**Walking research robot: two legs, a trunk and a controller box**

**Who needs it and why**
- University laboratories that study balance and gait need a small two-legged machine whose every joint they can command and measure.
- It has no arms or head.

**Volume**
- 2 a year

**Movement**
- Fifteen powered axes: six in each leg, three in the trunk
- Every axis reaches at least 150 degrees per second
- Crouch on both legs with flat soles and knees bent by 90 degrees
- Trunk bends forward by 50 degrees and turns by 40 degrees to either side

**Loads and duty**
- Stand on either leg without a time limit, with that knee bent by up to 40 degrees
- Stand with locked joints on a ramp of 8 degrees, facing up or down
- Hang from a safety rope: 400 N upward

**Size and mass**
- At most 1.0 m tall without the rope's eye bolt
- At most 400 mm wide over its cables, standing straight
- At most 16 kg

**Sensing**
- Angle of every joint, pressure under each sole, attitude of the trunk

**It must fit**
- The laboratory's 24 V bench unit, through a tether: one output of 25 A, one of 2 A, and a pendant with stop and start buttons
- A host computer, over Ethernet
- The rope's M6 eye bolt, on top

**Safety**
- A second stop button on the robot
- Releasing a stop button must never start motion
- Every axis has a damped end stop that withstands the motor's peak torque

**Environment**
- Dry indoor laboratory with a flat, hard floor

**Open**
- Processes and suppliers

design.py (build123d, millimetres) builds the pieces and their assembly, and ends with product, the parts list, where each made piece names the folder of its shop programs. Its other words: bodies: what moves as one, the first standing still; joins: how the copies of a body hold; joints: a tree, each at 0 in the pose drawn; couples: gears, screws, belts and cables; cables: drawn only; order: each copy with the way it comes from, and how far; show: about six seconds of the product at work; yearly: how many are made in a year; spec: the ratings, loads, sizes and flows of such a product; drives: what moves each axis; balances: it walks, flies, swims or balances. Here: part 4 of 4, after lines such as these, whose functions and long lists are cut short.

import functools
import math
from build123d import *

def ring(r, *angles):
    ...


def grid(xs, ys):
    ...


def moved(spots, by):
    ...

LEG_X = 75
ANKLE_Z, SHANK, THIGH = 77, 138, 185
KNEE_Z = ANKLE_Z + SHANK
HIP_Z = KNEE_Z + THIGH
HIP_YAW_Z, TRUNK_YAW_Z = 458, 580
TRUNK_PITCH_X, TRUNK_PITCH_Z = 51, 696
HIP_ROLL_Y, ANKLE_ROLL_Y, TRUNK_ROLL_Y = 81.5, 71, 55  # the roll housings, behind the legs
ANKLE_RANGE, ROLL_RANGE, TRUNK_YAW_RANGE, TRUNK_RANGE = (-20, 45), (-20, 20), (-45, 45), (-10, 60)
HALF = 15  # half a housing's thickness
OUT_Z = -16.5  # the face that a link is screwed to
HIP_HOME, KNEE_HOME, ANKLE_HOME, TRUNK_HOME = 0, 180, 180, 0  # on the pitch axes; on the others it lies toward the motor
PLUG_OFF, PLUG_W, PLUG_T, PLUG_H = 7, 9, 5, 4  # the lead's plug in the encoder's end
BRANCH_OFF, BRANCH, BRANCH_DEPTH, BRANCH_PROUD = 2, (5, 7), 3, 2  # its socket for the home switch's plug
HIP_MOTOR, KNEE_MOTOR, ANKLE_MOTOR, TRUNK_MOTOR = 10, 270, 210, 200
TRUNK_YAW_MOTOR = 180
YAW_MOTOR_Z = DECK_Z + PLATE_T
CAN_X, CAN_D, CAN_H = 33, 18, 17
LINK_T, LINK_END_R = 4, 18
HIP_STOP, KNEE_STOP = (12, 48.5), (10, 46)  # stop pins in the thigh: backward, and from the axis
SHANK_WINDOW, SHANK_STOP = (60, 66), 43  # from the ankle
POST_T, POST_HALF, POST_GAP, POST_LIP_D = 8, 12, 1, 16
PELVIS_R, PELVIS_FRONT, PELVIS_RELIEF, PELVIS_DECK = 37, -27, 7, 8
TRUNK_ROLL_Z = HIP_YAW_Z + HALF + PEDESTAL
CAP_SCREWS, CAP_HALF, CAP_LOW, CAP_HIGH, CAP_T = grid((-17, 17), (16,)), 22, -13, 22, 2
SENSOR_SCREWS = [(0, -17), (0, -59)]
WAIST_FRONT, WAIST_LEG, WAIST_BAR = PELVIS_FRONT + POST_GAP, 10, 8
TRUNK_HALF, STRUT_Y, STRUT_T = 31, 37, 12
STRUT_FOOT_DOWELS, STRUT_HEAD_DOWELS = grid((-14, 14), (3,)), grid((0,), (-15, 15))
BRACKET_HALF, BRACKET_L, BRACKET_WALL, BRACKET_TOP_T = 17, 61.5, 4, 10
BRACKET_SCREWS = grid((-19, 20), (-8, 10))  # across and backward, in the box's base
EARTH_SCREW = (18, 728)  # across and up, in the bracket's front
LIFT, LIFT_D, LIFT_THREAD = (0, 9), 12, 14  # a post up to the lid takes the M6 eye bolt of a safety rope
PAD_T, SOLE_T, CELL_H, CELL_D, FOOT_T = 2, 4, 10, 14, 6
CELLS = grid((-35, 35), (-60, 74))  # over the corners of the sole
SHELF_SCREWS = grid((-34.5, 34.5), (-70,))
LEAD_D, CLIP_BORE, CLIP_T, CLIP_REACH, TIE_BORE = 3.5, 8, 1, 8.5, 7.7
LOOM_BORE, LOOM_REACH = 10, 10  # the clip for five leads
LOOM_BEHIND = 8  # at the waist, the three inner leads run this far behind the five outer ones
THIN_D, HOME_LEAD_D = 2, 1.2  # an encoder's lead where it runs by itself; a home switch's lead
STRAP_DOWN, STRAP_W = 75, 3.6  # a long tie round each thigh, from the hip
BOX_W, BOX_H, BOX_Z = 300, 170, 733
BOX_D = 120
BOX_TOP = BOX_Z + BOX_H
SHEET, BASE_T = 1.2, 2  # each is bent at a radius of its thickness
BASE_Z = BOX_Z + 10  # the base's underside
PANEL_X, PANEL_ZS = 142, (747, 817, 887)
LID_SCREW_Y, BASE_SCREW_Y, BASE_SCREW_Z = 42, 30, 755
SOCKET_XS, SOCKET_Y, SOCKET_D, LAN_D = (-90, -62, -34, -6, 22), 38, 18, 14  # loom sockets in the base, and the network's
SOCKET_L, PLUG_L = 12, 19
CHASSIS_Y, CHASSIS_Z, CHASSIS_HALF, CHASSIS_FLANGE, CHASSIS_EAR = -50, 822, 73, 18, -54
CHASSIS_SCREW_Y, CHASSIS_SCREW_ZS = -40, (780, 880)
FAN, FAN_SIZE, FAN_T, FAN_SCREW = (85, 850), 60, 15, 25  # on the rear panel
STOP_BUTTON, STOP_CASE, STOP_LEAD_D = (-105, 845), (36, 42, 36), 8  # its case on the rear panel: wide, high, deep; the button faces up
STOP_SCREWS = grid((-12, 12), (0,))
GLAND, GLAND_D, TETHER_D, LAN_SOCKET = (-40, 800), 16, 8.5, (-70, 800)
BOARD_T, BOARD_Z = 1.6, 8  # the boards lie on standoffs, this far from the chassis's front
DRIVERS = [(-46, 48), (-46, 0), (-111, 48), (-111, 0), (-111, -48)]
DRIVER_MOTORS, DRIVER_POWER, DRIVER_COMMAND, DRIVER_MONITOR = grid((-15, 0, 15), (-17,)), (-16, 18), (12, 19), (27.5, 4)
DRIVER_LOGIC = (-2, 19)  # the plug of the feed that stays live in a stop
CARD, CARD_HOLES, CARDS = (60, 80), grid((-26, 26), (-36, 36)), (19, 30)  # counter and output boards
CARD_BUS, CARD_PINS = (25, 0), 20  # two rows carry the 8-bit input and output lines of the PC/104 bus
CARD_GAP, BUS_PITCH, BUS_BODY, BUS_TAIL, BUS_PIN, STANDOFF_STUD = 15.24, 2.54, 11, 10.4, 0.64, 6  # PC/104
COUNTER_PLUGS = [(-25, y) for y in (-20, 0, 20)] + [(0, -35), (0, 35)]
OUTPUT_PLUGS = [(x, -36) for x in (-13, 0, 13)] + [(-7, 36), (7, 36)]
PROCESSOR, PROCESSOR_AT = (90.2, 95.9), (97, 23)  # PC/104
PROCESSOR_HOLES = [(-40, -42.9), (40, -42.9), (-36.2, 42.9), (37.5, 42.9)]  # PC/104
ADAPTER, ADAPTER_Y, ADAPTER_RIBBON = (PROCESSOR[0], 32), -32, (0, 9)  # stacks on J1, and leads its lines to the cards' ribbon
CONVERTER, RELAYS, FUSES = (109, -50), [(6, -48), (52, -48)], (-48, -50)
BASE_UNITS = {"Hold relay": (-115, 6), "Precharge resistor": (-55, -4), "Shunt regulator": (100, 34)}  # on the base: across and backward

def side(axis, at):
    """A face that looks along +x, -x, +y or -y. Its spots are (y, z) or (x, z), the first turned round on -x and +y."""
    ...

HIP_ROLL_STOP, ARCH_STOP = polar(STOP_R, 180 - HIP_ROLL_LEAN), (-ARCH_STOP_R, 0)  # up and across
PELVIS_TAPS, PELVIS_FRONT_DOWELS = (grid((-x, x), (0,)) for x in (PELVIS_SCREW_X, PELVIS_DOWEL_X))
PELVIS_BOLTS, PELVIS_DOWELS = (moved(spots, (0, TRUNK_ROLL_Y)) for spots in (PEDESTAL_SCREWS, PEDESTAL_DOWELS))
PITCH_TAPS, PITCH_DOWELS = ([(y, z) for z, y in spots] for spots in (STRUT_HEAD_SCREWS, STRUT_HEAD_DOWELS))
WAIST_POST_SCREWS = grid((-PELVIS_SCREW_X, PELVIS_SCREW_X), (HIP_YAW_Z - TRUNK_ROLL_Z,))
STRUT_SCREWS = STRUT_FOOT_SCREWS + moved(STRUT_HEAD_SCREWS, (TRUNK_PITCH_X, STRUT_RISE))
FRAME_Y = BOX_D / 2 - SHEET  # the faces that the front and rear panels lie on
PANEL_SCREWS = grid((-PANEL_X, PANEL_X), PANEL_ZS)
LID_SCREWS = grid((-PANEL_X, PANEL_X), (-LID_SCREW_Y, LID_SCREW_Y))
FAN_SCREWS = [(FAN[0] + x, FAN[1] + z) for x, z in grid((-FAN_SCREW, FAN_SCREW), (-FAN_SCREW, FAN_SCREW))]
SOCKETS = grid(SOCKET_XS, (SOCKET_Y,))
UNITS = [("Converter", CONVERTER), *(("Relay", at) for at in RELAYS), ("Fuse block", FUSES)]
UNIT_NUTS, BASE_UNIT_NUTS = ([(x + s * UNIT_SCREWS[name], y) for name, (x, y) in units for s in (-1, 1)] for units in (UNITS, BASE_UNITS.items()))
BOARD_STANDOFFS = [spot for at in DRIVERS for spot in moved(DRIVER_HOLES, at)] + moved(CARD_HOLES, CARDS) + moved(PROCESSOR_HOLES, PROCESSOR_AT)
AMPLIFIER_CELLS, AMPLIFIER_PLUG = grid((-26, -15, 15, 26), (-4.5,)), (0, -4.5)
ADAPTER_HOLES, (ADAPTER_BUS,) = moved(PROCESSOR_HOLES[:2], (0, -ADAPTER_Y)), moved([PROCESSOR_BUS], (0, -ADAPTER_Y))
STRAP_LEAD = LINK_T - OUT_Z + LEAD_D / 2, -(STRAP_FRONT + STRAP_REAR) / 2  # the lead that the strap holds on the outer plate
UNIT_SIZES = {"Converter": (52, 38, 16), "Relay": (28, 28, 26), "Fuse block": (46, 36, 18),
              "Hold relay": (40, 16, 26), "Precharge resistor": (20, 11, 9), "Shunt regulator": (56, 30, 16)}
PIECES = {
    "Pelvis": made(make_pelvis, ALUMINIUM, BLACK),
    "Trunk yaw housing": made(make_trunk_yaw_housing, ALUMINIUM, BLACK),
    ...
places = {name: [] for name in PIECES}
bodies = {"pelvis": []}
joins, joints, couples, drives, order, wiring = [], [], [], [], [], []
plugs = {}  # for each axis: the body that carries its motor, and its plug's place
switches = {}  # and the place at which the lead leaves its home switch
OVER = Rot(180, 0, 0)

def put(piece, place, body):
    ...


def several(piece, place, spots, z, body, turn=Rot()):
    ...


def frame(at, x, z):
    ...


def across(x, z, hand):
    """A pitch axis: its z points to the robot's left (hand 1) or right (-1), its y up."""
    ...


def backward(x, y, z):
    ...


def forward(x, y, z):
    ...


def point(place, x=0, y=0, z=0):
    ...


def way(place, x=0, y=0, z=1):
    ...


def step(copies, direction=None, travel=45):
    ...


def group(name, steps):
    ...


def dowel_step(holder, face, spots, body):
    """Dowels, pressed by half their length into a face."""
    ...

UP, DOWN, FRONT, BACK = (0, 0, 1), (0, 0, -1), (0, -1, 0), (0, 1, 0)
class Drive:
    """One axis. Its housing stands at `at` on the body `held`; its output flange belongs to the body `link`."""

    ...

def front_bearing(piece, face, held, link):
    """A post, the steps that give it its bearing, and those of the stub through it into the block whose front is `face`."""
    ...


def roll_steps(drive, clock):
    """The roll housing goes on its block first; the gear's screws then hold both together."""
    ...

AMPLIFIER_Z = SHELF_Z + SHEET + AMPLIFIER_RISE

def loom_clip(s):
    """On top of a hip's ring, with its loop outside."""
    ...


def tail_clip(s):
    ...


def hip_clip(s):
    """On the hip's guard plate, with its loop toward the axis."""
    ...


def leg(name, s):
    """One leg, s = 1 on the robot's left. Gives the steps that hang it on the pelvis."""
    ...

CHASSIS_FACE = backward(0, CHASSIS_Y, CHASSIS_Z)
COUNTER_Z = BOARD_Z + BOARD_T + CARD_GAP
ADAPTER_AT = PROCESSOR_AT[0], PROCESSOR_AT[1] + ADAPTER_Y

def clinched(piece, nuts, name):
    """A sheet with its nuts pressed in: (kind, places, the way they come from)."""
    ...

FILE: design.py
def box():
    """The steps that build the box on its bracket."""
    body = "body"
    wall = lambda s, y, z, inset: frame((s * (BOX_W / 2 - inset), y, z), (0, 1, 0), (-s, 0, 0))  # z points into the box
    base_nuts, chassis_nuts = grid((-BASE_SCREW_Y, BASE_SCREW_Y), (BASE_SCREW_Z,)), grid((CHASSIS_SCREW_Y,), CHASSIS_SCREW_ZS)
    nuts = [*(("Clinch nut", [wall(s, y, z, SHEET + BASE_T) for y, z in base_nuts], (-s, 0, 0)) for s in (-1, 1)),
            ("Clinch nut", [Pos(*spot, BASE_Z) * OVER for spot in BASE_UNIT_NUTS], DOWN)]
    floor = BASE_Z + BASE_T
    steps = [step(clinched(put("Base", Pos(0, 0, BASE_Z), body), nuts, "base"), UP, 20), step(several("Cap screw M4x10", Pos(), BRACKET_SCREWS, floor, body), UP, 20),
             step(put("Post stud", Pos(*LIFT, BASE_Z + 11), body), UP, 25), step(put("Lifting post", Pos(*LIFT, floor), body), UP, 20),
             step([put(name, Pos(*at, floor), body) for name, at in BASE_UNITS.items()], UP, 20), step(several("Button screw M3x6", Pos(), BASE_UNIT_NUTS, floor + 2, body), UP, 15),
             step(several("Loom socket", Pos(), SOCKETS, BASE_Z, body, OVER), DOWN, 16), step(several("Socket nut", Pos(), SOCKETS, floor, body), UP, 20),
             step(several("Loom plug", Pos(), SOCKETS, BASE_Z, body, OVER), DOWN, 12)]

    # chassis, with its boards
    nuts = [("Standoff", [CHASSIS_FACE * Pos(*spot) for spot in BOARD_STANDOFFS], FRONT), ("Clinch nut", [CHASSIS_FACE * Pos(*spot) * OVER for spot in UNIT_NUTS], FRONT),
            *(("Clinch nut", [wall(s, y, z, 2 * SHEET) for y, z in chassis_nuts], (-s, 0, 0)) for s in (-1, 1))]
    on = lambda piece, spots, z: step(several(piece, CHASSIS_FACE, spots, z, body), BACK, 25)

    def card(piece, at, z, socket, spot):
        """A board with its bus socket soldered in."""
        place = CHASSIS_FACE * Pos(*at, z)
        bare, socket = put(piece, place, body), put(socket, place * Pos(*spot, BOARD_T), body)
        joins.append([socket, bare, "solder"])
        return step(group(piece.lower(), [step(bare), step(socket, BACK, 15)]), BACK, 25)

    stacked = moved(CARD_HOLES, CARDS) + moved(PROCESSOR_HOLES[:2], PROCESSOR_AT)
    chassis = put("Chassis", CHASSIS_FACE, body)
    pads = several("Cooling pad", CHASSIS_FACE, DRIVERS, 0, body)
    joins.extend([pad, chassis, "glue"] for pad in pads)
    chassis = group("wired chassis", [
        step(clinched(chassis, nuts, "chassis")), step(pads, BACK, 15), on("Driver board", DRIVERS, BOARD_Z), on("Processor card", [PROCESSOR_AT], BOARD_Z),
        on("Button screw M3x6", [spot for spot in BOARD_STANDOFFS if spot not in stacked], BOARD_Z + BOARD_T), card("Output board", CARDS, BOARD_Z, "Bus socket", CARD_BUS),
        on("Card standoff", stacked, BOARD_Z + BOARD_T), card("Counter board", CARDS, COUNTER_Z, "Stack socket", CARD_BUS),
        card("Adapter board", ADAPTER_AT, COUNTER_Z, "Adapter socket", ADAPTER_BUS), on("Button screw M3x6", stacked, COUNTER_Z + BOARD_T),
        *(on(name, [at], SHEET) for name, at in UNITS), on("Button screw M3x6", UNIT_NUTS, SHEET + 2)])

    # the sides go on the chassis, and all three on the base
    side_screws = lambda size, s, spots: step([put(size, wall(s, y, z, 0) * OVER, body) for y, z in spots], (s, 0, 0), 15)
    rack = [step(chassis)]
    for s, name in ((-1, "Right side"), (1, "Left side")):
        nuts = [("Clinch nut", [forward(s * PANEL_X, FRAME_Y - SHEET, z) for z in PANEL_ZS], FRONT),
                ("Clinch nut", [backward(s * PANEL_X, SHEET - FRAME_Y, z) for z in PANEL_ZS], BACK),
                ("Clinch nut", [Pos(s * PANEL_X, y, BOX_TOP - 2 * SHEET) * OVER for y in (-LID_SCREW_Y, LID_SCREW_Y)], DOWN)]
        rack += [step(clinched(put(name, across(s * BOX_W / 2, 0, -s), body), nuts, name.lower()), (s, 0, 0), 30), side_screws("Button screw M3x6", s, chassis_nuts)]
    steps += [step(group("rack", rack), UP, 40), *(side_screws("Button screw M3x8", s, base_nuts) for s in (-1, 1))]

    # lid and panels
    rear = put("Rear panel", forward(0, BOX_D / 2, 0), body)
    outer, inner = (lambda spot: backward(spot[0], BOX_D / 2, spot[1])), (lambda spot: forward(spot[0], FRAME_Y, spot[1]))
    rear = group("rear panel", [
        step(rear), step(put("Fan", inner(FAN), body), FRONT, 20), step([put("Button screw M3x8", outer(spot), body) for spot in FAN_SCREWS], BACK, 15),
        step([put("Stop case", outer(STOP_BUTTON), body), put("Stop button", outer(STOP_BUTTON) * Pos(0, STOP_CASE[1] / 2, STOP_CASE[2] / 2) * Rot(-90, 0, 0), body)], BACK, 15),
        step([put("Button screw M3x8", inner(spot), body) for spot in moved(STOP_SCREWS, STOP_BUTTON)], FRONT, 15),
        step([put("Gland", outer(GLAND), body), put("Network socket", outer(LAN_SOCKET), body)], BACK, 40),
        step([put("Gland nut", inner(GLAND), body), put("Network nut", inner(LAN_SOCKET), body)], FRONT, 40),
        step(put("Network plug", outer(LAN_SOCKET), body), BACK, 15)])
    return steps + [step(put("Lid", Pos(0, 0, BOX_TOP - SHEET), body), UP, 25), step(several("Button screw M3x6", Pos(), LID_SCREWS, BOX_TOP, body), UP, 15),
                    step(put("Front panel", forward(0, -FRAME_Y, 0), body), FRONT, 15),
                    step([put("Button screw M3x6", forward(x, -BOX_D / 2, z), body) for x, z in PANEL_SCREWS], FRONT, 15),
                    step(rear, BACK, 45), step([put("Button screw M3x6", outer(spot), body) for spot in PANEL_SCREWS], BACK, 15)]


def trunk(pelvis):
    """Roll on the pelvis, then yaw, then pitch under the box."""
    roll = Drive("trunk roll", backward(0, TRUNK_ROLL_Y, TRUNK_ROLL_Z), "pelvis", "waist", 180, roll=True)
    yaw = Drive("trunk yaw", Pos(0, 0, TRUNK_YAW_Z), "chest", "waist", TRUNK_YAW_MOTOR, 90, yaw=True)
    pitch = Drive("trunk pitch", across(TRUNK_PITCH_X, TRUNK_PITCH_Z, 1), "chest", "body", TRUNK_MOTOR, 90, home=TRUNK_HOME)
    housing, bracket = put("Trunk pitch housing", pitch.at, "chest"), put("Body bracket", pitch.at, "body")
    earth = put("Button screw M3x6", forward(EARTH_SCREW[0], -BRACKET_HALF, EARTH_SCREW[1]), "body")
    bracket = group("bracket with pin", [step(bracket), *pitch.stop_steps(bracket), step(earth, FRONT, 15)])
    upper = group("trunk pitch unit", [step(housing), dowel_step(housing, pitch.at * side("+x", STRUT_Y).location, PITCH_DOWELS, "chest"), *pitch.output_steps(), *pitch.gear_steps(),
                                       step(bracket, (-1, 0, 0), 20), pitch.link_step(), *pitch.belt_steps("trunk")])
    strut = forward(0, STRUT_Y, TRUNK_YAW_Z)
    bolts = several("Cap screw M4x16", strut, STRUT_SCREWS, -POST_T, "chest", OVER)
    housing, block = put("Trunk yaw housing", yaw.at, "chest"), put("Waist block", across(0, TRUNK_ROLL_Z, 1), "waist")
    block = group("waist block with pins", [step(block), *yaw.stop_steps(block), *roll.stop_steps(block, ARCH_STOP[::-1])])
    waist = group("waist", [step(housing), dowel_step(housing, yaw.at * side("+y", STRUT_Y).location, STRUT_FOOT_DOWELS, "chest"),
                            *yaw.output_steps(), *yaw.gear_steps(), *yaw.block_steps(), step(block, DOWN, 20), yaw.link_step(12, WAIST_BAR), *roll_steps(roll, 180),
                            step(put("Waist strut", strut, "chest"), BACK, 20), step(bolts[:4], BACK, 25), step(upper, FRONT, 30), step(bolts[4:], BACK, 25)])
    face = forward(0, WAIST_FRONT, TRUNK_ROLL_Z)
    plate = face * Pos(0, 0, POST_GAP)
    _, post_steps, stub_steps = front_bearing("Waist post", face, "pelvis", "waist")
    sensor_screws = [put(screw, plate * Pos(*spot, POST_T), "pelvis") for screw, spot in zip(("Button screw M3x6", "Cap screw M3x6"), SENSOR_SCREWS)]
    post_ = group("waist post with sensor", [*post_steps, step(put("Attitude sensor", plate, "pelvis"), BACK, 15), step(sensor_screws, FRONT, 15),
                                             step(put("Bearing cap", plate * Pos(0, 0, POST_T), "pelvis"), FRONT, 15),
                                             step(several("Cap screw M3x8", plate, CAP_SCREWS, POST_T + CAP_T, "pelvis"), FRONT, 15)])
    steps = [dowel_step(pelvis, Pos(0, 0, HIP_YAW_Z) * side("-y", PELVIS_FRONT).location, PELVIS_FRONT_DOWELS, "pelvis"),
             step(waist, UP, 50), step(several("Cap screw M4x16", Pos(), PELVIS_BOLTS, HIP_YAW_Z + HALF - PELVIS_DECK, "pelvis", OVER), DOWN, 40),
             step(post_, FRONT, 30), *stub_steps, step(several("Button screw M4x16", plate, WAIST_POST_SCREWS, POST_T, "pelvis"), FRONT, 25)]
    roll.axis("pelvis", "waist", (0, 1, 0), ROLL_RANGE, [0, 0, TRUNK_ROLL_Z])
    yaw.axis("waist", "chest", UP, TRUNK_YAW_RANGE)
    pitch.axis("chest", "body", (1, 0, 0), TRUNK_RANGE, [0, 0, TRUNK_PITCH_Z])
    return steps


last_steps = [step(put("Pelvis", Pos(0, 0, HIP_YAW_Z), "pelvis"))]
(right_before, right_after), (left_before, left_after) = leg("right", -1), leg("left", 1)
last_steps += right_before + left_before + trunk("Pelvis-1") + right_after + left_after + box()


# ================================================================ Cables

def course(*points):
    """Points (body, place), or (body, place, direction); where no direction is given it halves the turn."""
    through = []
    for k, (body, place, *given) in enumerate(points):
        here = Vector(*place)
        heading = Vector(*given[0]) if given else (Vector(*points[k + 1][1]) - here).normalized() + (here - Vector(*points[k - 1][1])).normalized()
        through.append((body, here, heading.normalized()))
    return through


def strand(loom, aside, behind):
    """One lead of a loom, beside its middle line."""
    lead, across_ = [], None
    for body, here, heading in loom:
        lengthwise = lead and abs(heading.Y) > 0.75  # where the loom runs fore and aft, its leads keep their sides
        across_ = (across_ - heading * across_.dot(heading) if lengthwise else heading.cross(Vector(BACK))).normalized()
        lead.append((body, tuple(here + across_ * aside + across_.cross(heading) * behind), tuple(heading)))
    return lead


def cable(d, finish, *points):
    cables.append({"d": d, "finish": finish, "through": [[body, [round(v, 2) for v in here], [round(v, 3) for v in heading]] for body, here, heading in course(*points)]})


def into(axis, aside=0):
    body, plug = plugs[axis]
    return body, point(plug, 0, aside), way(plug)


def home_lead(axis, s, *spots):
    """From a home switch to the plug in its motor's tail, by spots that are outward, backward and up from the switch's own tail."""
    (body, plug), start = plugs[axis], switches[axis]
    between = [(body, tuple(start.position + Vector(s * x, y, z)), *((s * u, v, w) for u, v, w in heading)) for x, y, z, *heading in spots]
    cable(HOME_LEAD_D, DARK, (body, point(start), way(start, 1, 0, 0)), *between, (body, point(plug, BRANCH_OFF - PLUG_OFF, 0, -BRANCH_PROUD), way(plug)))


def tie(where, piece="Cable tie"):
    body, here, heading = where
    wiring.append({"put": [put(piece, Plane(here, x_dir=heading.cross(Vector(BACK)), z_dir=heading).location, body)], "in_place": "tied"})


def loom_plug(k, x=0, y=0):
    return "body", (SOCKET_XS[k] + x, SOCKET_Y + y, BASE_Z - PLUG_L), DOWN


DARK, WHITE = "black rubber", "white rubber"
TRIO, FIVE = ring(2.05, 90, 210, 330), ring(3, *range(18, 360, 72))  # leads in a clip or tie
PLUG_TOP = 6  # of a mated plug over its board
YAW_HOME_WAY = (9, 0, 0, (1, 0, 0)), (20, 17, 16), (24, 21, 48), (26, 20, 88), (27, 14, 150), (27, 7, 163)  # behind the block and the motor
LEG_HOME_WAYS = {
    "hip yaw": YAW_HOME_WAY,
    "hip roll": ((10, -2, -4), (20, -8, -15), (30, -20, -15), (32, -27, -6)),
    "hip pitch": ((4.6, 4.2, -1.2, (1, 0, 0)), (22, 4, -2), (35, 8, -4), (37, 11, 3)),
    "knee": ((-3, -8, -5), (-12, 3, -19), (-21, 21, -25), (-34, 29, -31), (-38, 29, -40)),
    "ankle pitch": ((-4, -7, -1), (-16, -10, -5), (-32, -14, -9), (-38, -13, -17)),
    "ankle roll": ((10, -2, 4), (22, -11, 14), (33, -25, 14), (34, -37, 6))}


def leg_cables(name, s):
    at = lambda link, x, y, z, *heading: (link if link in ("body", "chest", "pelvis") else f"{name} {link}", (s * x, y, z), *((s * u, v, w) for u, v, w in heading))
    clip_x, clip_y, clip_z = LINK_T - OUT_Z + CLIP_T + CLIP_BORE / 2, KNEE_STOP[0] - CLIP_REACH, KNEE_Z + KNEE_STOP[1]
    hip_plug, leg_plug = (4, 3) if s > 0 else (0, 1)
    if s > 0:  # behind the strut, and round the trunk's roll motor; each lead bows back far enough to go round the strut with all three trunk axes on their buffers
        yaw = [at("body", 32, 66, 694), at("chest", 50, 120, 678), at("chest", 88, 134, 662), at("chest", 116, 92, 650), at("pelvis", 123, 16, 636)]
        waist = [at("body", 30, 86, 674), at("pelvis", 81, 130, 630), at("pelvis", 98, 120, 579), at("pelvis", 88, 76, 540), at("pelvis", 66, 64, 510), at("pelvis", 62, 50, 488)]
    else:
        yaw = [at("body", 84, 62, 698), at("chest", 88, 108, 678), at("chest", 117, 100, 659), at("pelvis", 126, 46, 650), at("pelvis", 125, 7, 628)]
        waist = [at("body", 68, 72, 680), at("chest", 68, 124, 630), at("chest", 64, 126, 580), at("pelvis", 52, 86, 540), at("pelvis", 50, 60, 512), at("pelvis", 62, 48, 486)]
    held = lambda clip, bore, reach, sense: ("pelvis", point(clip, -reach, 0, bore / 2 + CLIP_T), way(clip, 0, sense, 0))
    loom = course(loom_plug(leg_plug), *waist, held(loom_clip(s), LOOM_BORE, LOOM_REACH, s), at("pelvis", 114, 37, 467), at("yoke", 150, 28, 430, (1, -0.5, -1.5)))[1:-1]
    outer = lambda k, points=loom: strand(points, s * FIVE[k][0], FIVE[k][1])

    # hip
    yaw = [loom_plug(hip_plug, 3 * s), *yaw, into(f"{name} hip yaw")]
    cable(LEAD_D, WHITE, *yaw)
    if s > 0:  # the yaw encoder's lead sags to the motor by itself
        sag = [at("body", 17, 56, 690), at("chest", 28, 100, 640), at("chest", 58, 116, 594), at("pelvis", 84, 72, 574), at("pelvis", 108, 20, 584), at("pelvis", 119, 8, 606)]
        for where in loom[1:3]:
            tie(where, "Loom tie")
    else:
        sag = [at("body", 86, 58, 696), at("chest", 78, 92, 656), at("chest", 76, 84, 608), at("pelvis", 96, 40, 590), at("pelvis", 110, 20, 599), at("pelvis", 120, 7, 608)]
        tie(course(*yaw)[3], "Lead tie")
    cable(THIN_D, DARK, loom_plug(hip_plug, -5.5 * s), *sag, into(f"{name} hip yaw", -1.5 * s))
    cable(LEAD_D, DARK, loom_plug(hip_plug, -2 * s, 2.5), *outer(4), at("yoke", 140, 26, 441), at("yoke", 148, 20, 412), into(f"{name} hip roll"))
    cable(LEAD_D, DARK, loom_plug(hip_plug, -2 * s, -2.5), *outer(3), at("yoke", 134, 32, 451), at("yoke", 153, 34, 435), at("yoke", 148, 35, 414), into(f"{name} hip pitch"))
    choke_wires(f"{name} hip yaw", (s * (LEG_X + CAN_X), 0, HIP_YAW_Z + YAW_MOTOR_Z + CAN_H), s)

    # outside: the ankle roll motor's two cores bow out, its encoder's lead runs inside them, under the thigh strap; all three part at the red plug
    wide = 165 if s > 0 else 156
    bow = course(("pelvis", tuple(loom[-1][1]), tuple(loom[-1][2])), at("yoke", wide - 12, 26, 428), at("thigh", wide, 10, 382), at("thigh", wide - 8, 4, 338),
                 at("thigh", wide - 26, 2, 304), at("thigh", 110, 2, 280), at("thigh", LEG_X + clip_x, clip_y, clip_z, DOWN))[1:-1]
    knee = course(at("thigh", LEG_X + clip_x, clip_y, clip_z, DOWN), at("thigh", 101, 18, 240), at("shank", 101, 38, 208), at("shank", 101, 30, 170),
                  at("shank", 101, -2, 147), at("shank", 101, -10, ANKLE_Z + SHANK_STOP + 10, DOWN))
    for k, (aside, behind) in enumerate(TRIO[1:]):
        cable(LEAD_D, DARK, loom_plug(leg_plug, s * LEAD_D * (k - 1), -2), *outer(2 - k), *strand(bow + knee, aside, behind))
    tie(bow[3])
    cable(LEAD_D, WHITE, loom_plug(leg_plug, s * LEAD_D, -2), *outer(0, loom[:-1]), at("pelvis", 132, 34, 482), at("yoke", wide + 4, 26, 445),
          at("thigh", wide - 8, 18, 400), at("thigh", 112, -4, 356), at("thigh", LEG_X + STRAP_LEAD[0], STRAP_LEAD[1], HIP_Z - STRAP_DOWN, DOWN), at("thigh", 100, -2, 290), *strand(knee, *TRIO[0]))
    wiring.append({"put": [put("Thigh strap", frame((s * LEG_X, STRAP_LEAD[1], HIP_Z - STRAP_DOWN), (-s, 0, 0), UP), f"{name} thigh")], "in_place": "tied"})
    cable(LEAD_D, DARK, at("shank", LEG_X + LINK_T - OUT_Z + 11, -6.5, ANKLE_Z + SHANK_STOP - 4, (1, 0, 0)), at("shank", 130, -12, 114), at("foot", 144, -12, 90), into(f"{name} ankle roll"))

    # inside: the knee's lead, the ankle pitch lead and the foot's sensor cable. A clip beside the hip's pitch axis parts two service loops:
    # the one under the pelvis takes up yaw and roll, the one behind the thigh takes up pitch
    parting = [at("pelvis", 66, 82, 510), at("pelvis", 38, 78, 496)] if s > 0 else [at("pelvis", 42, 80, 516), at("pelvis", 30, 76, 493)]
    over_hip = [at("pelvis", 19, 65, 448), at("pelvis", 8, 27, 459), at("pelvis", 21, -3, 451), at("hip", 20, -15, 429), at("hip", 20, 10, 402)]
    on_hip = (f"{name} hip", point(hip_clip(s), -CLIP_REACH, 0, CLIP_BORE / 2 + CLIP_T), DOWN)
    upper = course(strand(loom, 0, LOOM_BEHIND)[3], *parting, held(tail_clip(s), CLIP_BORE, CLIP_REACH, -s), *over_hip, on_hip,
                   at("hip", 16, 29, 365), at("thigh", 20, 52, 338), at("thigh", 29, 41, 305), at("thigh", 45, 9, 287), at("thigh", LEG_X - clip_x, clip_y, clip_z, DOWN),
                   at("thigh", 44, -4, 228), at("shank", 27, -15, 196, (-0.5, -0.2, -1)))[1:]
    lower = course(("", tuple(upper[-1][1]), tuple(upper[-1][2])), at("shank", 34, -14, 150), at("shank", LEG_X - clip_x, -CLIP_REACH, ANKLE_Z + SHANK_STOP, DOWN),
                   at("shank", 42, -20, 94, (-0.6, -0.6, -1)))[1:]
    for where in (upper[-6], upper[-1]):
        tie(where)
    down = lambda k, points: [loom_plug(leg_plug, LEAD_D * (k - 1), 2), *strand(loom[:4], TRIO[k][0], TRIO[k][1] + LOOM_BEHIND), *strand(points, *TRIO[k])]
    cable(LEAD_D, WHITE, *down(0, upper), at("shank", 19, -5, 174), into(f"{name} knee"))
    cable(LEAD_D, WHITE, *down(1, upper + lower), at("ankle", 17, -31, 79), at("ankle", 15, -41, 62), into(f"{name} ankle pitch"))
    cable(THIN_D, DARK, strand(lower, *TRIO[1])[0], at("shank", 23, -18, 126), at("ankle", 20, -52, 94), at("ankle", 19, -46, 62), into(f"{name} ankle pitch", 3 * s))  # its encoder's lead
    for axis, spots in LEG_HOME_WAYS.items():
        home_lead(f"{name} {axis}", s, *spots)
    board_y, board_z = SHELF_SCREWS[0][1] + AMPLIFIER_PLUG[1], AMPLIFIER_Z + BOARD_T + PLUG_TOP
    cable(LEAD_D, WHITE, *down(2, upper + lower), at("ankle", 38, -50, 78), at("foot", 62, -72, 67), at("foot", LEG_X, board_y, board_z, DOWN))

    # the four load cells, in loops over the toes
    for out in (-1, 1):
        u = lambda offset: LEG_X + out * offset
        (cell_x, front), (_, rear), z = CELLS[2], CELLS[3], PAD_T + SOLE_T + 4
        reach, (near, far) = 58 if out > 0 else 55, (x for x, _ in AMPLIFIER_CELLS[2:])
        cable(2.5, WHITE, at("foot", u(cell_x + CELL_D / 2), front, z, (out, 0, 0)), at("foot", u(reach - 2), -64, 27), at("foot", u(42), -71, 54), at("foot", u(far), board_y, board_z, DOWN))
        cable(2.5, WHITE, at("foot", u(cell_x), rear - CELL_D / 2, z, FRONT), at("foot", u(cell_x), -20, z, FRONT), at("foot", u(47), -46, 14), at("foot", u(reach), -58, 38),
              at("foot", u(36), -66, 65), at("foot", u(near), board_y, board_z, DOWN))


def choke_wires(axis, can, s):
    for aside in (-1.5, 1.5):
        body, (x, y, z), _ = into(axis, 2 * aside)
        cable(1.2, WHITE, (body, (x, y, z), UP), (body, (x - s * 7, y, z + 7), (-s, 0, 0)), (body, (can[0], y, z - 8), DOWN), (body, (can[0], y, can[2]), DOWN))


def trunk_cables():
    cable(LEAD_D, DARK, loom_plug(2, -3), ("body", (-48, 26, 702)), ("body", (-78, 22, 700)), ("chest", (-90, 10, 720)), ("chest", (-68, 2, 733)), into("trunk yaw"))
    choke_wires("trunk yaw", (-CAN_X, 0, TRUNK_YAW_Z + YAW_MOTOR_Z + CAN_H), -1)
    cable(LEAD_D, DARK, loom_plug(2, 0, -3), ("body", (-24, 32, 686)), ("chest", (-14, 0, 666)), ("chest", (-12, -36, 673)), into("trunk pitch"))
    cable(LEAD_D, DARK, loom_plug(2, 3), ("body", (-14, 36, 688)), ("chest", (14, 24, 658)), ("chest", (58, 12, 612)), ("chest", (90, 0, 580)),
          ("pelvis", (82, -16, 550)), ("pelvis", (56, -12, 532)), into("trunk roll"))
    cable(2.5, WHITE, loom_plug(2, 0, 3), ("body", (-38, 52, 680)), ("chest", (-46, 50, 610)), ("pelvis", (-54, 36, 545)), ("pelvis", (-34, 14, 498)),
          ("pelvis", (-8, -2, 487)), ("pelvis", (0, PELVIS_FRONT + 7, 487), FRONT))
    home_lead("trunk roll", 1, (9, -3, -3), (18, -16, -11), (26, -35, -12), (28, -37, -4))
    home_lead("trunk yaw", -1, *YAW_HOME_WAY)
    home_lead("trunk pitch", 1, (-2, 6, -7), (-3, 0, -25), (-7, -27, -33), (-19, -57, -33), (-34, -69, -28), (-38, -70, -19))

def box_cables():
    """Places are those of the chassis: across, up, and backward from it."""
    at = lambda x, y, z, *heading: ("body", point(CHASSIS_FACE, x, y, z), *(way(CHASSIS_FACE, *h) for h in heading))
    plug = lambda board_, spot, z, up=-1: at(board_[0] + spot[0], board_[1] + spot[1], z, (0, 0, up))
    socket = lambda k, dx, dy: ("body", (SOCKET_XS[k] + dx, SOCKET_Y + dy, BASE_Z + SOCKET_L), UP)
    terminal = lambda name, where, dx, up: plug(where, (dx, 0), SHEET + UNIT_SIZES[name][2] + 4, up)
    fuse, converter = (functools.partial(terminal, name, where) for name, where in (("Fuse block", FUSES), ("Converter", CONVERTER)))
    second, first = (functools.partial(terminal, "Relay", where) for where in RELAYS)
    inputs = lambda x, up=-1: plug(PROCESSOR_AT, (x, 37), BOARD_Z + 10.6, up)
    driver_z, counter_z, output_z = BOARD_Z + BOARD_T + 10, COUNTER_Z + BOARD_T + 7, BOARD_Z + BOARD_T + 2.5

    def on_base(name, dx, dy=0, up=-1):
        x, y = BASE_UNITS[name]
        return "body", (x + dx, y + dy, BASE_Z + BASE_T + UNIT_SIZES[name][2] + 4), (0, 0, up)

    hold = functools.partial(on_base, "Hold relay")

    def arch(d, finish, start, end, high):
        """From one plug to another, over the boards."""
        a, b = Vector(*start[1]), Vector(*end[1])
        cable(d, finish, start, ("body", ((a.X + b.X) / 2, CHASSIS_Y + high, (a.Z + b.Z) / 2), tuple(Vector(b.X - a.X, 0, b.Z - a.Z))), end)

    def riser(d, finish, start, end):
        """From the base, up and forward; it passes the lifting post on the side where it starts."""
        a, b = Vector(*start[1]), Vector(*end[1])
        z = max(0.3 * a.Z + 0.7 * b.Z, a.Z + 24)
        if a.X * b.X < 0 and a.Y > LIFT[1]:
            cable(d, finish, start, ("body", (math.copysign(max(18, abs(a.X) / 2), a.X), 8, (a.Z + z) / 2 + 10)), ("body", (0, -6, z)), end)
        else:
            cable(d, finish, start, ("body", (0.6 * a.X + 0.4 * b.X, min(a.Y, 38) - 14, z)), end)

    for k, card in enumerate(DRIVERS):
        for spot, (dx, dy) in zip(DRIVER_MOTORS, ring(4, 180, 120, 60)):
            riser(2.5, "red rubber", socket(k, -dx, dy), plug(card, spot, driver_z))
        riser(3, "grey rubber", socket(k, 2, -3), plug(CARDS, COUNTER_PLUGS[k], counter_z))
        riser(1.5, "grey rubber", socket(k, 0, 0), inputs(-30 + 2 * k))  # the home switches
        arch(4, DARK, fuse(10 - 5 * k, 1), plug(card, DRIVER_POWER, driver_z), 46 + 3 * k)
        arch(2, "red rubber", plug(FUSES, (-14, k - 2), SHEET + UNIT_SIZES["Fuse block"][2] + 4, 1), plug(card, DRIVER_LOGIC, driver_z), 44 + 3 * k)
        (x, y), end = moved(OUTPUT_PLUGS, CARDS)[k], plug(card, DRIVER_COMMAND, driver_z)
        out = math.copysign(1, OUTPUT_PLUGS[k][1])
        edge = CARDS[1] + out * CARD[1] / 2
        cable(1.5, "blue rubber", at(x, edge, output_z, (0, out, 0)), at(x, edge + out * 5, output_z + 12, (0, 0, 1)), at(x - 14, edge + out * 2, 42 + 2 * k, (-1, -0.2 * out, 0.1)), end)
        arch(2, "green rubber", plug(card, DRIVER_MONITOR, driver_z, 1), inputs(2 + 4 * k), 46 + k)
    for k in (1, 2, 3):  # the feet and the attitude sensor
        riser(2, WHITE, socket(k, -2, -3), inputs(2 - 5 * k))
    arch(1.2, "grey rubber", plug(ADAPTER_AT, ADAPTER_RIBBON, counter_z + 2, 1), plug(CARDS, CARD_BUS, COUNTER_Z + BOARD_T + BUS_BODY), 56)  # the bus ribbon
    arch(3.4, "red rubber", first(-8, 1), second(8, -1), 46)
    arch(3.4, "red rubber", second(-8, 1), fuse(18, -1), 46)
    arch(2, "red rubber", fuse(-14, 1), converter(-16, -1), 49)
    arch(3, "orange rubber", converter(16, 1), plug(PROCESSOR_AT, (38, -4), BOARD_Z + 10.6), 46)
    for dx, end in ((-4, first(-4, -1)), (4, second(-4, -1))):
        riser(1.5, "red rubber", on_base("Precharge resistor", dx, up=1), end)
    riser(4, "red rubber", on_base("Shunt regulator", -15, up=1), fuse(14, -1))
    for dx, end in ((14, second(2, -1)), (10, first(2, -1)), (-2, converter(-8, -1)), (-14, inputs(-18))):  # coils and mirror contacts, its feed, watchdog and run line
        riser(2, "blue rubber", hold(dx, up=1), end)
    rear = FRAME_Y - CHASSIS_Y
    for finish, dx in (("red rubber", -1), (DARK, 1)):
        cable(1.5, finish, at(dx - STOP_BUTTON[0], STOP_BUTTON[1] - CHASSIS_Z, rear + SHEET - 4, (0, 0, -1)), at(116 + dx, 0, 70), hold(-8 - dx, 2))
        cable(1.5, finish, at(2 * dx - FAN[0] + 25, FAN[1] - CHASSIS_Z - 15, rear - FAN_T, (0, 0, -1)), at(20, 2 * dx - 14, 80), converter(2 * dx, -1))
    lan = lambda dx: at(dx - LAN_SOCKET[0], LAN_SOCKET[1] - CHASSIS_Z, rear + SHEET - SOCKET_L, (0, 0, -1))
    cable(1.5, "red rubber", lan(4), at(100, -16, 70), hold(5, 2))  # the pendant's buttons
    cable(2, "red rubber", lan(-4), at(10, -26, 82), at(-40, -36, 64), fuse(-17, -1))  # the logic's feed
    cable(4, "yellow rubber", lan(0), at(110, 10, 62), plug(PROCESSOR_AT, (32, 26), BOARD_Z + 15))

    # the tether hangs behind the right leg, and trails off to the bench
    hanging = course(("body", (GLAND[0], 94, GLAND[1]), BACK), ("body", (-42, 128, 756)), ("pelvis", (-40, 142, 600)), ("pelvis", (-30, 166, 440)), ("pelvis", (-40, 174, 310)),
                     ("pelvis", (-112, 196, 116)), ("pelvis", (-172, 216, 28)), ("pelvis", (-240, 232, 9), (-1, 0.2, 0)), ("pelvis", (-400, 278, 9), (-1, 0.3, 0)))[1:]
    sheath = lambda y, dx=0: ("body", (GLAND[0] + dx, y, GLAND[1]), BACK)
    cable(TETHER_D, WHITE, sheath(50), sheath(88), *strand(hanging, 0, 0))
    cable(3.4, "red rubber", first(8, 1), sheath(50, -1.7))
    cable(3.4, DARK, fuse(-20, 1), ("body", (20, 24, 792)), sheath(50, 1.7))
    for d, finish, dx, aside, behind in ((5, "yellow rubber", -1.5, -4.5, 5.2), (3, "red rubber", 3, -5.8, -1)):
        cable(d, finish, ("body", (LAN_SOCKET[0] + dx, BOX_D / 2 + PLUG_L, LAN_SOCKET[1]), BACK), *strand(hanging, aside, behind))


# Supply, from a bench unit with two outputs and a pendant (stop and start buttons), which are not part of the robot:
#   24 V 25 A      white tether (2 x 2.5 mm2) -> first relay -> second relay (40 A each) -> fuse block -> five driver boards, 15 A each.
#                  The processor keeps the sum of the measured currents under 25 A. From 27 V the shunt regulator on the fuse block's bar
#                  burns the braking energy, with the relays open too; the boards' parts bear 35 V or more.
#   24 V 2 A       red tether strand -> network socket -> 3 A fuse -> converter, fan, stop loop, and by thin red pairs the five driver boards'
#                  live feeds, 60 mA each at most; all these stay live when the drives sag or are cut
#   5 V 4 A        converter -> processor card -> adapter board -> ribbon -> counter board -> encoders and home switches; processor card -> foot boards and attitude sensor
#   12 V 0.5 A     converter -> processor card -> adapter board -> ribbon -> stack socket -> output board
# Stop: the robot's button, the pendant's and the processor's watchdog contact lie in series with the hold relay's coil. That relay holds itself
#   by one contact, so a released button starts nothing: only the pendant's start button does, through the mirror contacts of both main relays,
#   so never with one welded. Its second contact pulls in the first relay, and the rail charges through the precharge resistor across the second;
#   the second's coil hangs on that rail through the third contact. One NC contact grounds the run line, which brakes all motors; the processor
#   reads that line, and opens its watchdog contact until it has set every command to the present pose. The live feeds keep the bridges awake,
#   so the windings stay shorted for as long as the stop lasts. There are no holding brakes, so the robot is tried on a slack rope.
# Each driver board and each loom plug serves three axes: right hip; right knee and ankle; trunk; left knee and ankle; left hip.
#   A loom has 26 cores at most (motors 6, encoders 11, home switches 3, foot 6); the screens end on the plug's shell, which the earth screw bonds to the frame.
#   Motor (3.6 A peak): H-bridge -> red pair -> loom socket -> lead (screened pair, 2 x 0.35 mm2) -> plug in the motor's tail; the yaw motors have a choke in series.
#   Encoder (5 V, A, B, index): the same lead, outside the pair's screen, or a thin one beside it -> loom socket -> grey cable -> counter board.
#   Home switch (the encoder's 5 V, and one line): thin lead -> branch of the motor's plug -> loom socket -> thin grey cable -> the processor's digital inputs.
#   Command (1 to 9 V, standstill at 5 V): output board -> blue cable -> driver board. Under 0.5 V, as when it is dead or unplugged, it pulls the run line low.
#   Monitor (three currents and the run line, which a bridge's fault pulls low too): driver board -> green cable -> the processor's inputs.
#     Each current comes from a shunt in the motor's own line, as 2.5 V and 0.5 V for each ampere, whatever the duty. From it the processor
#     works out the winding's heat, with a fixed share for the ripple, and holds it to the motor's rating.
#   Load cells -> foot board -> white cable inside the leg -> loom socket -> the processor's analogue inputs.
#   Attitude sensor -> white cable -> loom socket -> the processor's serial port.
#   Host: yellow tether -> network socket -> processor card.
# Homing: the robot hangs on its rope and is set roughly straight, where every home switch is on for about 6 degrees to either side; no axis
#   moves unless all are. Each in turn then creeps forward until its switch drops, and takes its zero from the nearest index, whose angle was
#   stored when the robot was set up. The switch's edge repeats within 0.2 degrees, and the indexes lie 1.2 or more apart; the load plays no part.
cables = []
leg_cables("right", -1)
leg_cables("left", 1)
trunk_cables()
box_cables()
order += last_steps + wiring


@functools.cache
def shape(piece):
    return PIECES[piece][0]()


def copies(piece):
    return [place * shape(piece) for place in places[piece]]


if __name__ == "__main__":
    assembly = Compound(children=[
        *copies("Pelvis"),  # Pelvis
        *copies("Trunk yaw housing"),  # Trunk yaw housing
        *copies("Trunk pitch housing"),  # Trunk pitch housing
        *copies("Roll housing"),  # Roll housing
        *copies("Hip roll housing"),  # Hip roll housing
        *copies("Right hip block"),  # Right hip block
        *copies("Left hip block"),  # Left hip block
        *copies("Right knee housing"),  # Right knee housing
        *copies("Left knee housing"),  # Left knee housing
        *copies("Right ankle block"),  # Right ankle block
        *copies("Left ankle block"),  # Left ankle block
        *copies("Output flange"),  # Output flange
        *copies("Roll flange"),  # Roll flange
        *copies("Bearing retainer"),  # Bearing retainer
        *copies("Long retainer"),  # Long retainer
        *copies("Input cover"),  # Input cover
        *copies("Input shaft"),  # Input shaft
        *copies("Yaw input shaft"),  # Yaw input shaft
        *copies("Pillar"),  # Pillar
        *copies("Leg motor plate"),  # Leg motor plate
        *copies("Leg guard plate"),  # Leg guard plate
        *copies("Hip motor plate"),  # Hip motor plate
        *copies("Hip guard plate"),  # Hip guard plate
        *copies("Trunk motor plate"),  # Trunk motor plate
        *copies("Trunk guard plate"),  # Trunk guard plate
        *copies("Roll motor plate"),  # Roll motor plate
        *copies("Roll guard plate"),  # Roll guard plate
        *copies("Yaw motor plate"),  # Yaw motor plate
        *copies("Motor block"),  # Motor block
        *copies("Block foot"),  # Block foot
        *copies("Shaft guard"),  # Shaft guard
        *copies("Hip yoke"),  # Hip yoke
        *copies("Hip post"),  # Hip post
        *copies("Ankle post"),  # Ankle post
        *copies("Waist post"),  # Waist post
        *copies("Bearing cap"),  # Bearing cap
        *copies("Roll stub"),  # Roll stub
        *copies("Waist block"),  # Waist block
        *copies("Waist strut"),  # Waist strut
        *copies("Body bracket"),  # Body bracket
        *copies("Lifting post"),  # Lifting post
        *copies("Outer thigh plate"),  # Outer thigh plate
        *copies("Inner thigh plate"),  # Inner thigh plate
        *copies("Thigh spacer"),  # Thigh spacer
        *copies("Outer shank plate"),  # Outer shank plate
        *copies("Inner shank plate"),  # Inner shank plate
        *copies("Foot plate"),  # Foot plate
        *copies("Sole"),  # Sole
        *copies("Sole pad"),  # Sole pad
        *copies("Shelf spacer"),  # Shelf spacer
        *copies("Amplifier shelf"),  # Amplifier shelf
        *copies("Base"),  # Base
        *copies("Chassis"),  # Chassis
        *copies("Right side"),  # Right side
        *copies("Left side"),  # Left side
        *copies("Lid"),  # Lid
        *copies("Front panel"),  # Front panel
        *copies("Rear panel"),  # Rear panel
        *copies("Driver board"),  # Driver board
        *copies("Counter board"),  # Counter board
        *copies("Output board"),  # Output board
        *copies("Adapter board"),  # Adapter board
        *copies("Foot board"),  # Foot board
        *copies("Circular spline"),  # Circular spline
        *copies("Flexspline"),  # Flexspline
        *copies("Wave generator"),  # Wave generator
        *copies("Long set circular spline"),  # Long set circular spline
        *copies("Long set flexspline"),  # Long set flexspline
        *copies("Long set wave generator"),  # Long set wave generator
        *copies("Ring shim"),  # Ring shim
        *copies("Outer ring shim"),  # Outer ring shim
        *copies("Crossed roller outer ring"),  # Crossed roller outer ring
        *copies("Crossed roller inner ring"),  # Crossed roller inner ring
        *copies("Input bearing outer ring"),  # Input bearing outer ring
        *copies("Input bearing inner ring"),  # Input bearing inner ring
        *copies("Guard bearing outer ring"),  # Guard bearing outer ring
        *copies("Guard bearing inner ring"),  # Guard bearing inner ring
        *copies("Far bearing outer ring"),  # Far bearing outer ring
        *copies("Far bearing inner ring"),  # Far bearing inner ring
        *copies("Stub bearing outer ring"),  # Stub bearing outer ring
        *copies("Stub bearing inner ring"),  # Stub bearing inner ring
        *copies("Motor"),  # Motor
        *copies("Motor rotor"),  # Motor rotor
        *copies("Encoder"),  # Encoder
        *copies("Large motor"),  # Large motor
        *copies("Large motor rotor"),  # Large motor rotor
        *copies("Large motor encoder"),  # Large motor encoder
        *copies("Lead plug"),  # Lead plug
        *copies("Home plug"),  # Home plug
        *copies("Home switch"),  # Home switch
        *copies("Home magnet"),  # Home magnet
        *copies("Large pulley"),  # Large pulley
        *copies("Roll pulley"),  # Roll pulley
        *copies("Small pulley"),  # Small pulley
        *copies("Bearing shim"),  # Bearing shim
        *copies("Wave washer"),  # Wave washer
        *copies("Short belt"),  # Short belt
        *copies("Long belt"),  # Long belt
        *copies("Roll belt"),  # Roll belt
        *copies("Motor choke"),  # Motor choke
        *copies("Buffer"),  # Buffer
        *copies("Stop bush"),  # Stop bush
        *copies("Load cell"),  # Load cell
        *copies("Board spacer"),  # Board spacer
        *copies("Attitude sensor"),  # Attitude sensor
        *copies("Ankle plug"),  # Ankle plug
        *copies("Cable clip"),  # Cable clip
        *copies("Loom clip"),  # Loom clip
        *copies("Cable tie"),  # Cable tie
        *copies("Loom tie"),  # Loom tie
        *copies("Lead tie"),  # Lead tie
        *copies("Thigh strap"),  # Thigh strap
        *copies("Bus socket"),  # Bus socket
        *copies("Stack socket"),  # Stack socket
        *copies("Adapter socket"),  # Adapter socket
        *copies("Card standoff"),  # Card standoff
        *copies("Cooling pad"),  # Cooling pad
        *copies("Loom socket"),  # Loom socket
        *copies("Network socket"),  # Network socket
        *copies("Loom plug"),  # Loom plug
        *copies("Network plug"),  # Network plug
        *copies("Socket nut"),  # Socket nut
        *copies("Network nut"),  # Network nut
        *copies("Gland"),  # Gland
        *copies("Gland nut"),  # Gland nut
        *copies("Stop case"),  # Stop case
        *copies("Stop button"),  # Stop button
        *copies("Fan"),  # Fan
        *copies("Processor card"),  # Processor card
        *copies("Converter"),  # Converter
        *copies("Relay"),  # Relay
        *copies("Hold relay"),  # Hold relay
        *copies("Precharge resistor"),  # Precharge resistor
        *copies("Shunt regulator"),  # Shunt regulator
        *copies("Fuse block"),  # Fuse block
        *copies("Dowel"),  # Dowel
        *copies("Stop pin"),  # Stop pin
        *copies("Dowel bush M3"),  # Dowel bush M3
        *copies("Dowel bush M4"),  # Dowel bush M4
        *copies("Post stud"),  # Post stud
        *copies("Set screw"),  # Set screw
        *copies("Short set screw"),  # Short set screw
        *copies("Clinch nut"),  # Clinch nut
        *copies("Standoff"),  # Standoff
        *copies("Cap screw M2x5"),  # Cap screw M2x5
        *copies("Cap screw M2x6"),  # Cap screw M2x6
        *copies("Cap screw M2.5x8"),  # Cap screw M2.5x8
        *copies("Cap screw M3x6"),  # Cap screw M3x6
        *copies("Cap screw M3x8"),  # Cap screw M3x8
        *copies("Cap screw M3x10"),  # Cap screw M3x10
        *copies("Cap screw M3x12"),  # Cap screw M3x12
        *copies("Cap screw M3x22"),  # Cap screw M3x22
        *copies("Cap screw M3x35"),  # Cap screw M3x35
        *copies("Cap screw M4x10"),  # Cap screw M4x10
        *copies("Cap screw M4x12"),  # Cap screw M4x12
        *copies("Cap screw M4x16"),  # Cap screw M4x16
        *copies("Washer screw M2.5x6"),  # Washer screw M2.5x6
        *copies("Washer screw M3x45"),  # Washer screw M3x45
        *copies("Washer screw M3x60"),  # Washer screw M3x60
        *copies("Button screw M3x5"),  # Button screw M3x5
        *copies("Button screw M3x6"),  # Button screw M3x6
        *copies("Button screw M3x8"),  # Button screw M3x8
        *copies("Button screw M3x20"),  # Button screw M3x20
        *copies("Button screw M4x16"),  # Button screw M4x16
        *copies("Button screw M4x20"),  # Button screw M4x20
    ])


def pose(**angles):
    return {name.replace("_", " "): angle for name, angle in angles.items()}


def crouch(leg_, hip, knee):
    """The ankle keeps the sole level."""
    return {f"{leg_} hip pitch": hip, f"{leg_} knee": knee, f"{leg_} ankle pitch": knee - hip}


def sway(angle):
    return pose(left_hip_roll=angle, right_hip_roll=-angle, left_ankle_roll=-angle, right_ankle_roll=angle, trunk_roll=-angle)


SWAY = 13  # brings the centre of mass over the standing foot

product = {
    "name": "Tethered 15-axis research biped",
    "yearly": 2,
    "balances": True,
    "pieces": {name: words for name, (_, words) in PIECES.items()},
    "bodies": bodies,
    "joins": joins,
    "joints": joints,
    "couples": couples,
    "drives": drives,
    "cables": cables,
    "order": order,
    "show": [
        {"move": {**sway(SWAY), **crouch("left", 48, 75), "trunk yaw": 18, "left hip yaw": 12}, "seconds": 1.2},
        {"move": {**sway(0), **crouch("left", 22, 12), **crouch("right", -12, 8), "trunk yaw": 0, "left hip yaw": 0}, "seconds": 0.9},
        {"move": {**sway(-SWAY), **crouch("left", 0, 0), **crouch("right", 48, 75), "trunk yaw": -18, "right hip yaw": 12}, "seconds": 1.2},
        {"move": {**sway(0), **crouch("right", 22, 12), **crouch("left", -12, 8), "trunk yaw": 0, "right hip yaw": 0}, "seconds": 0.9},
        {"move": {**crouch("left", 0, 0), **crouch("right", 0, 0), "trunk pitch": 36}, "seconds": 1},
        {"move": {"trunk pitch": 0}, "seconds": 0.8},
    ],
    "spec": {"grams": 12000, "size": [BOX_W, None, BOX_TOP], "volts": 24, "mates": [["Lifting post-1", "M6"]],
             "loads": [*({"joint": drive["joint"], "newton_metres": drive["peak"]} for drive in drives if not drive["joint"].startswith("right")),
                       {"on": "Lifting post-1", "newtons": 400, "way": [0, 0, 1], "at": [*LIFT, BOX_TOP - SHEET]}]},
}
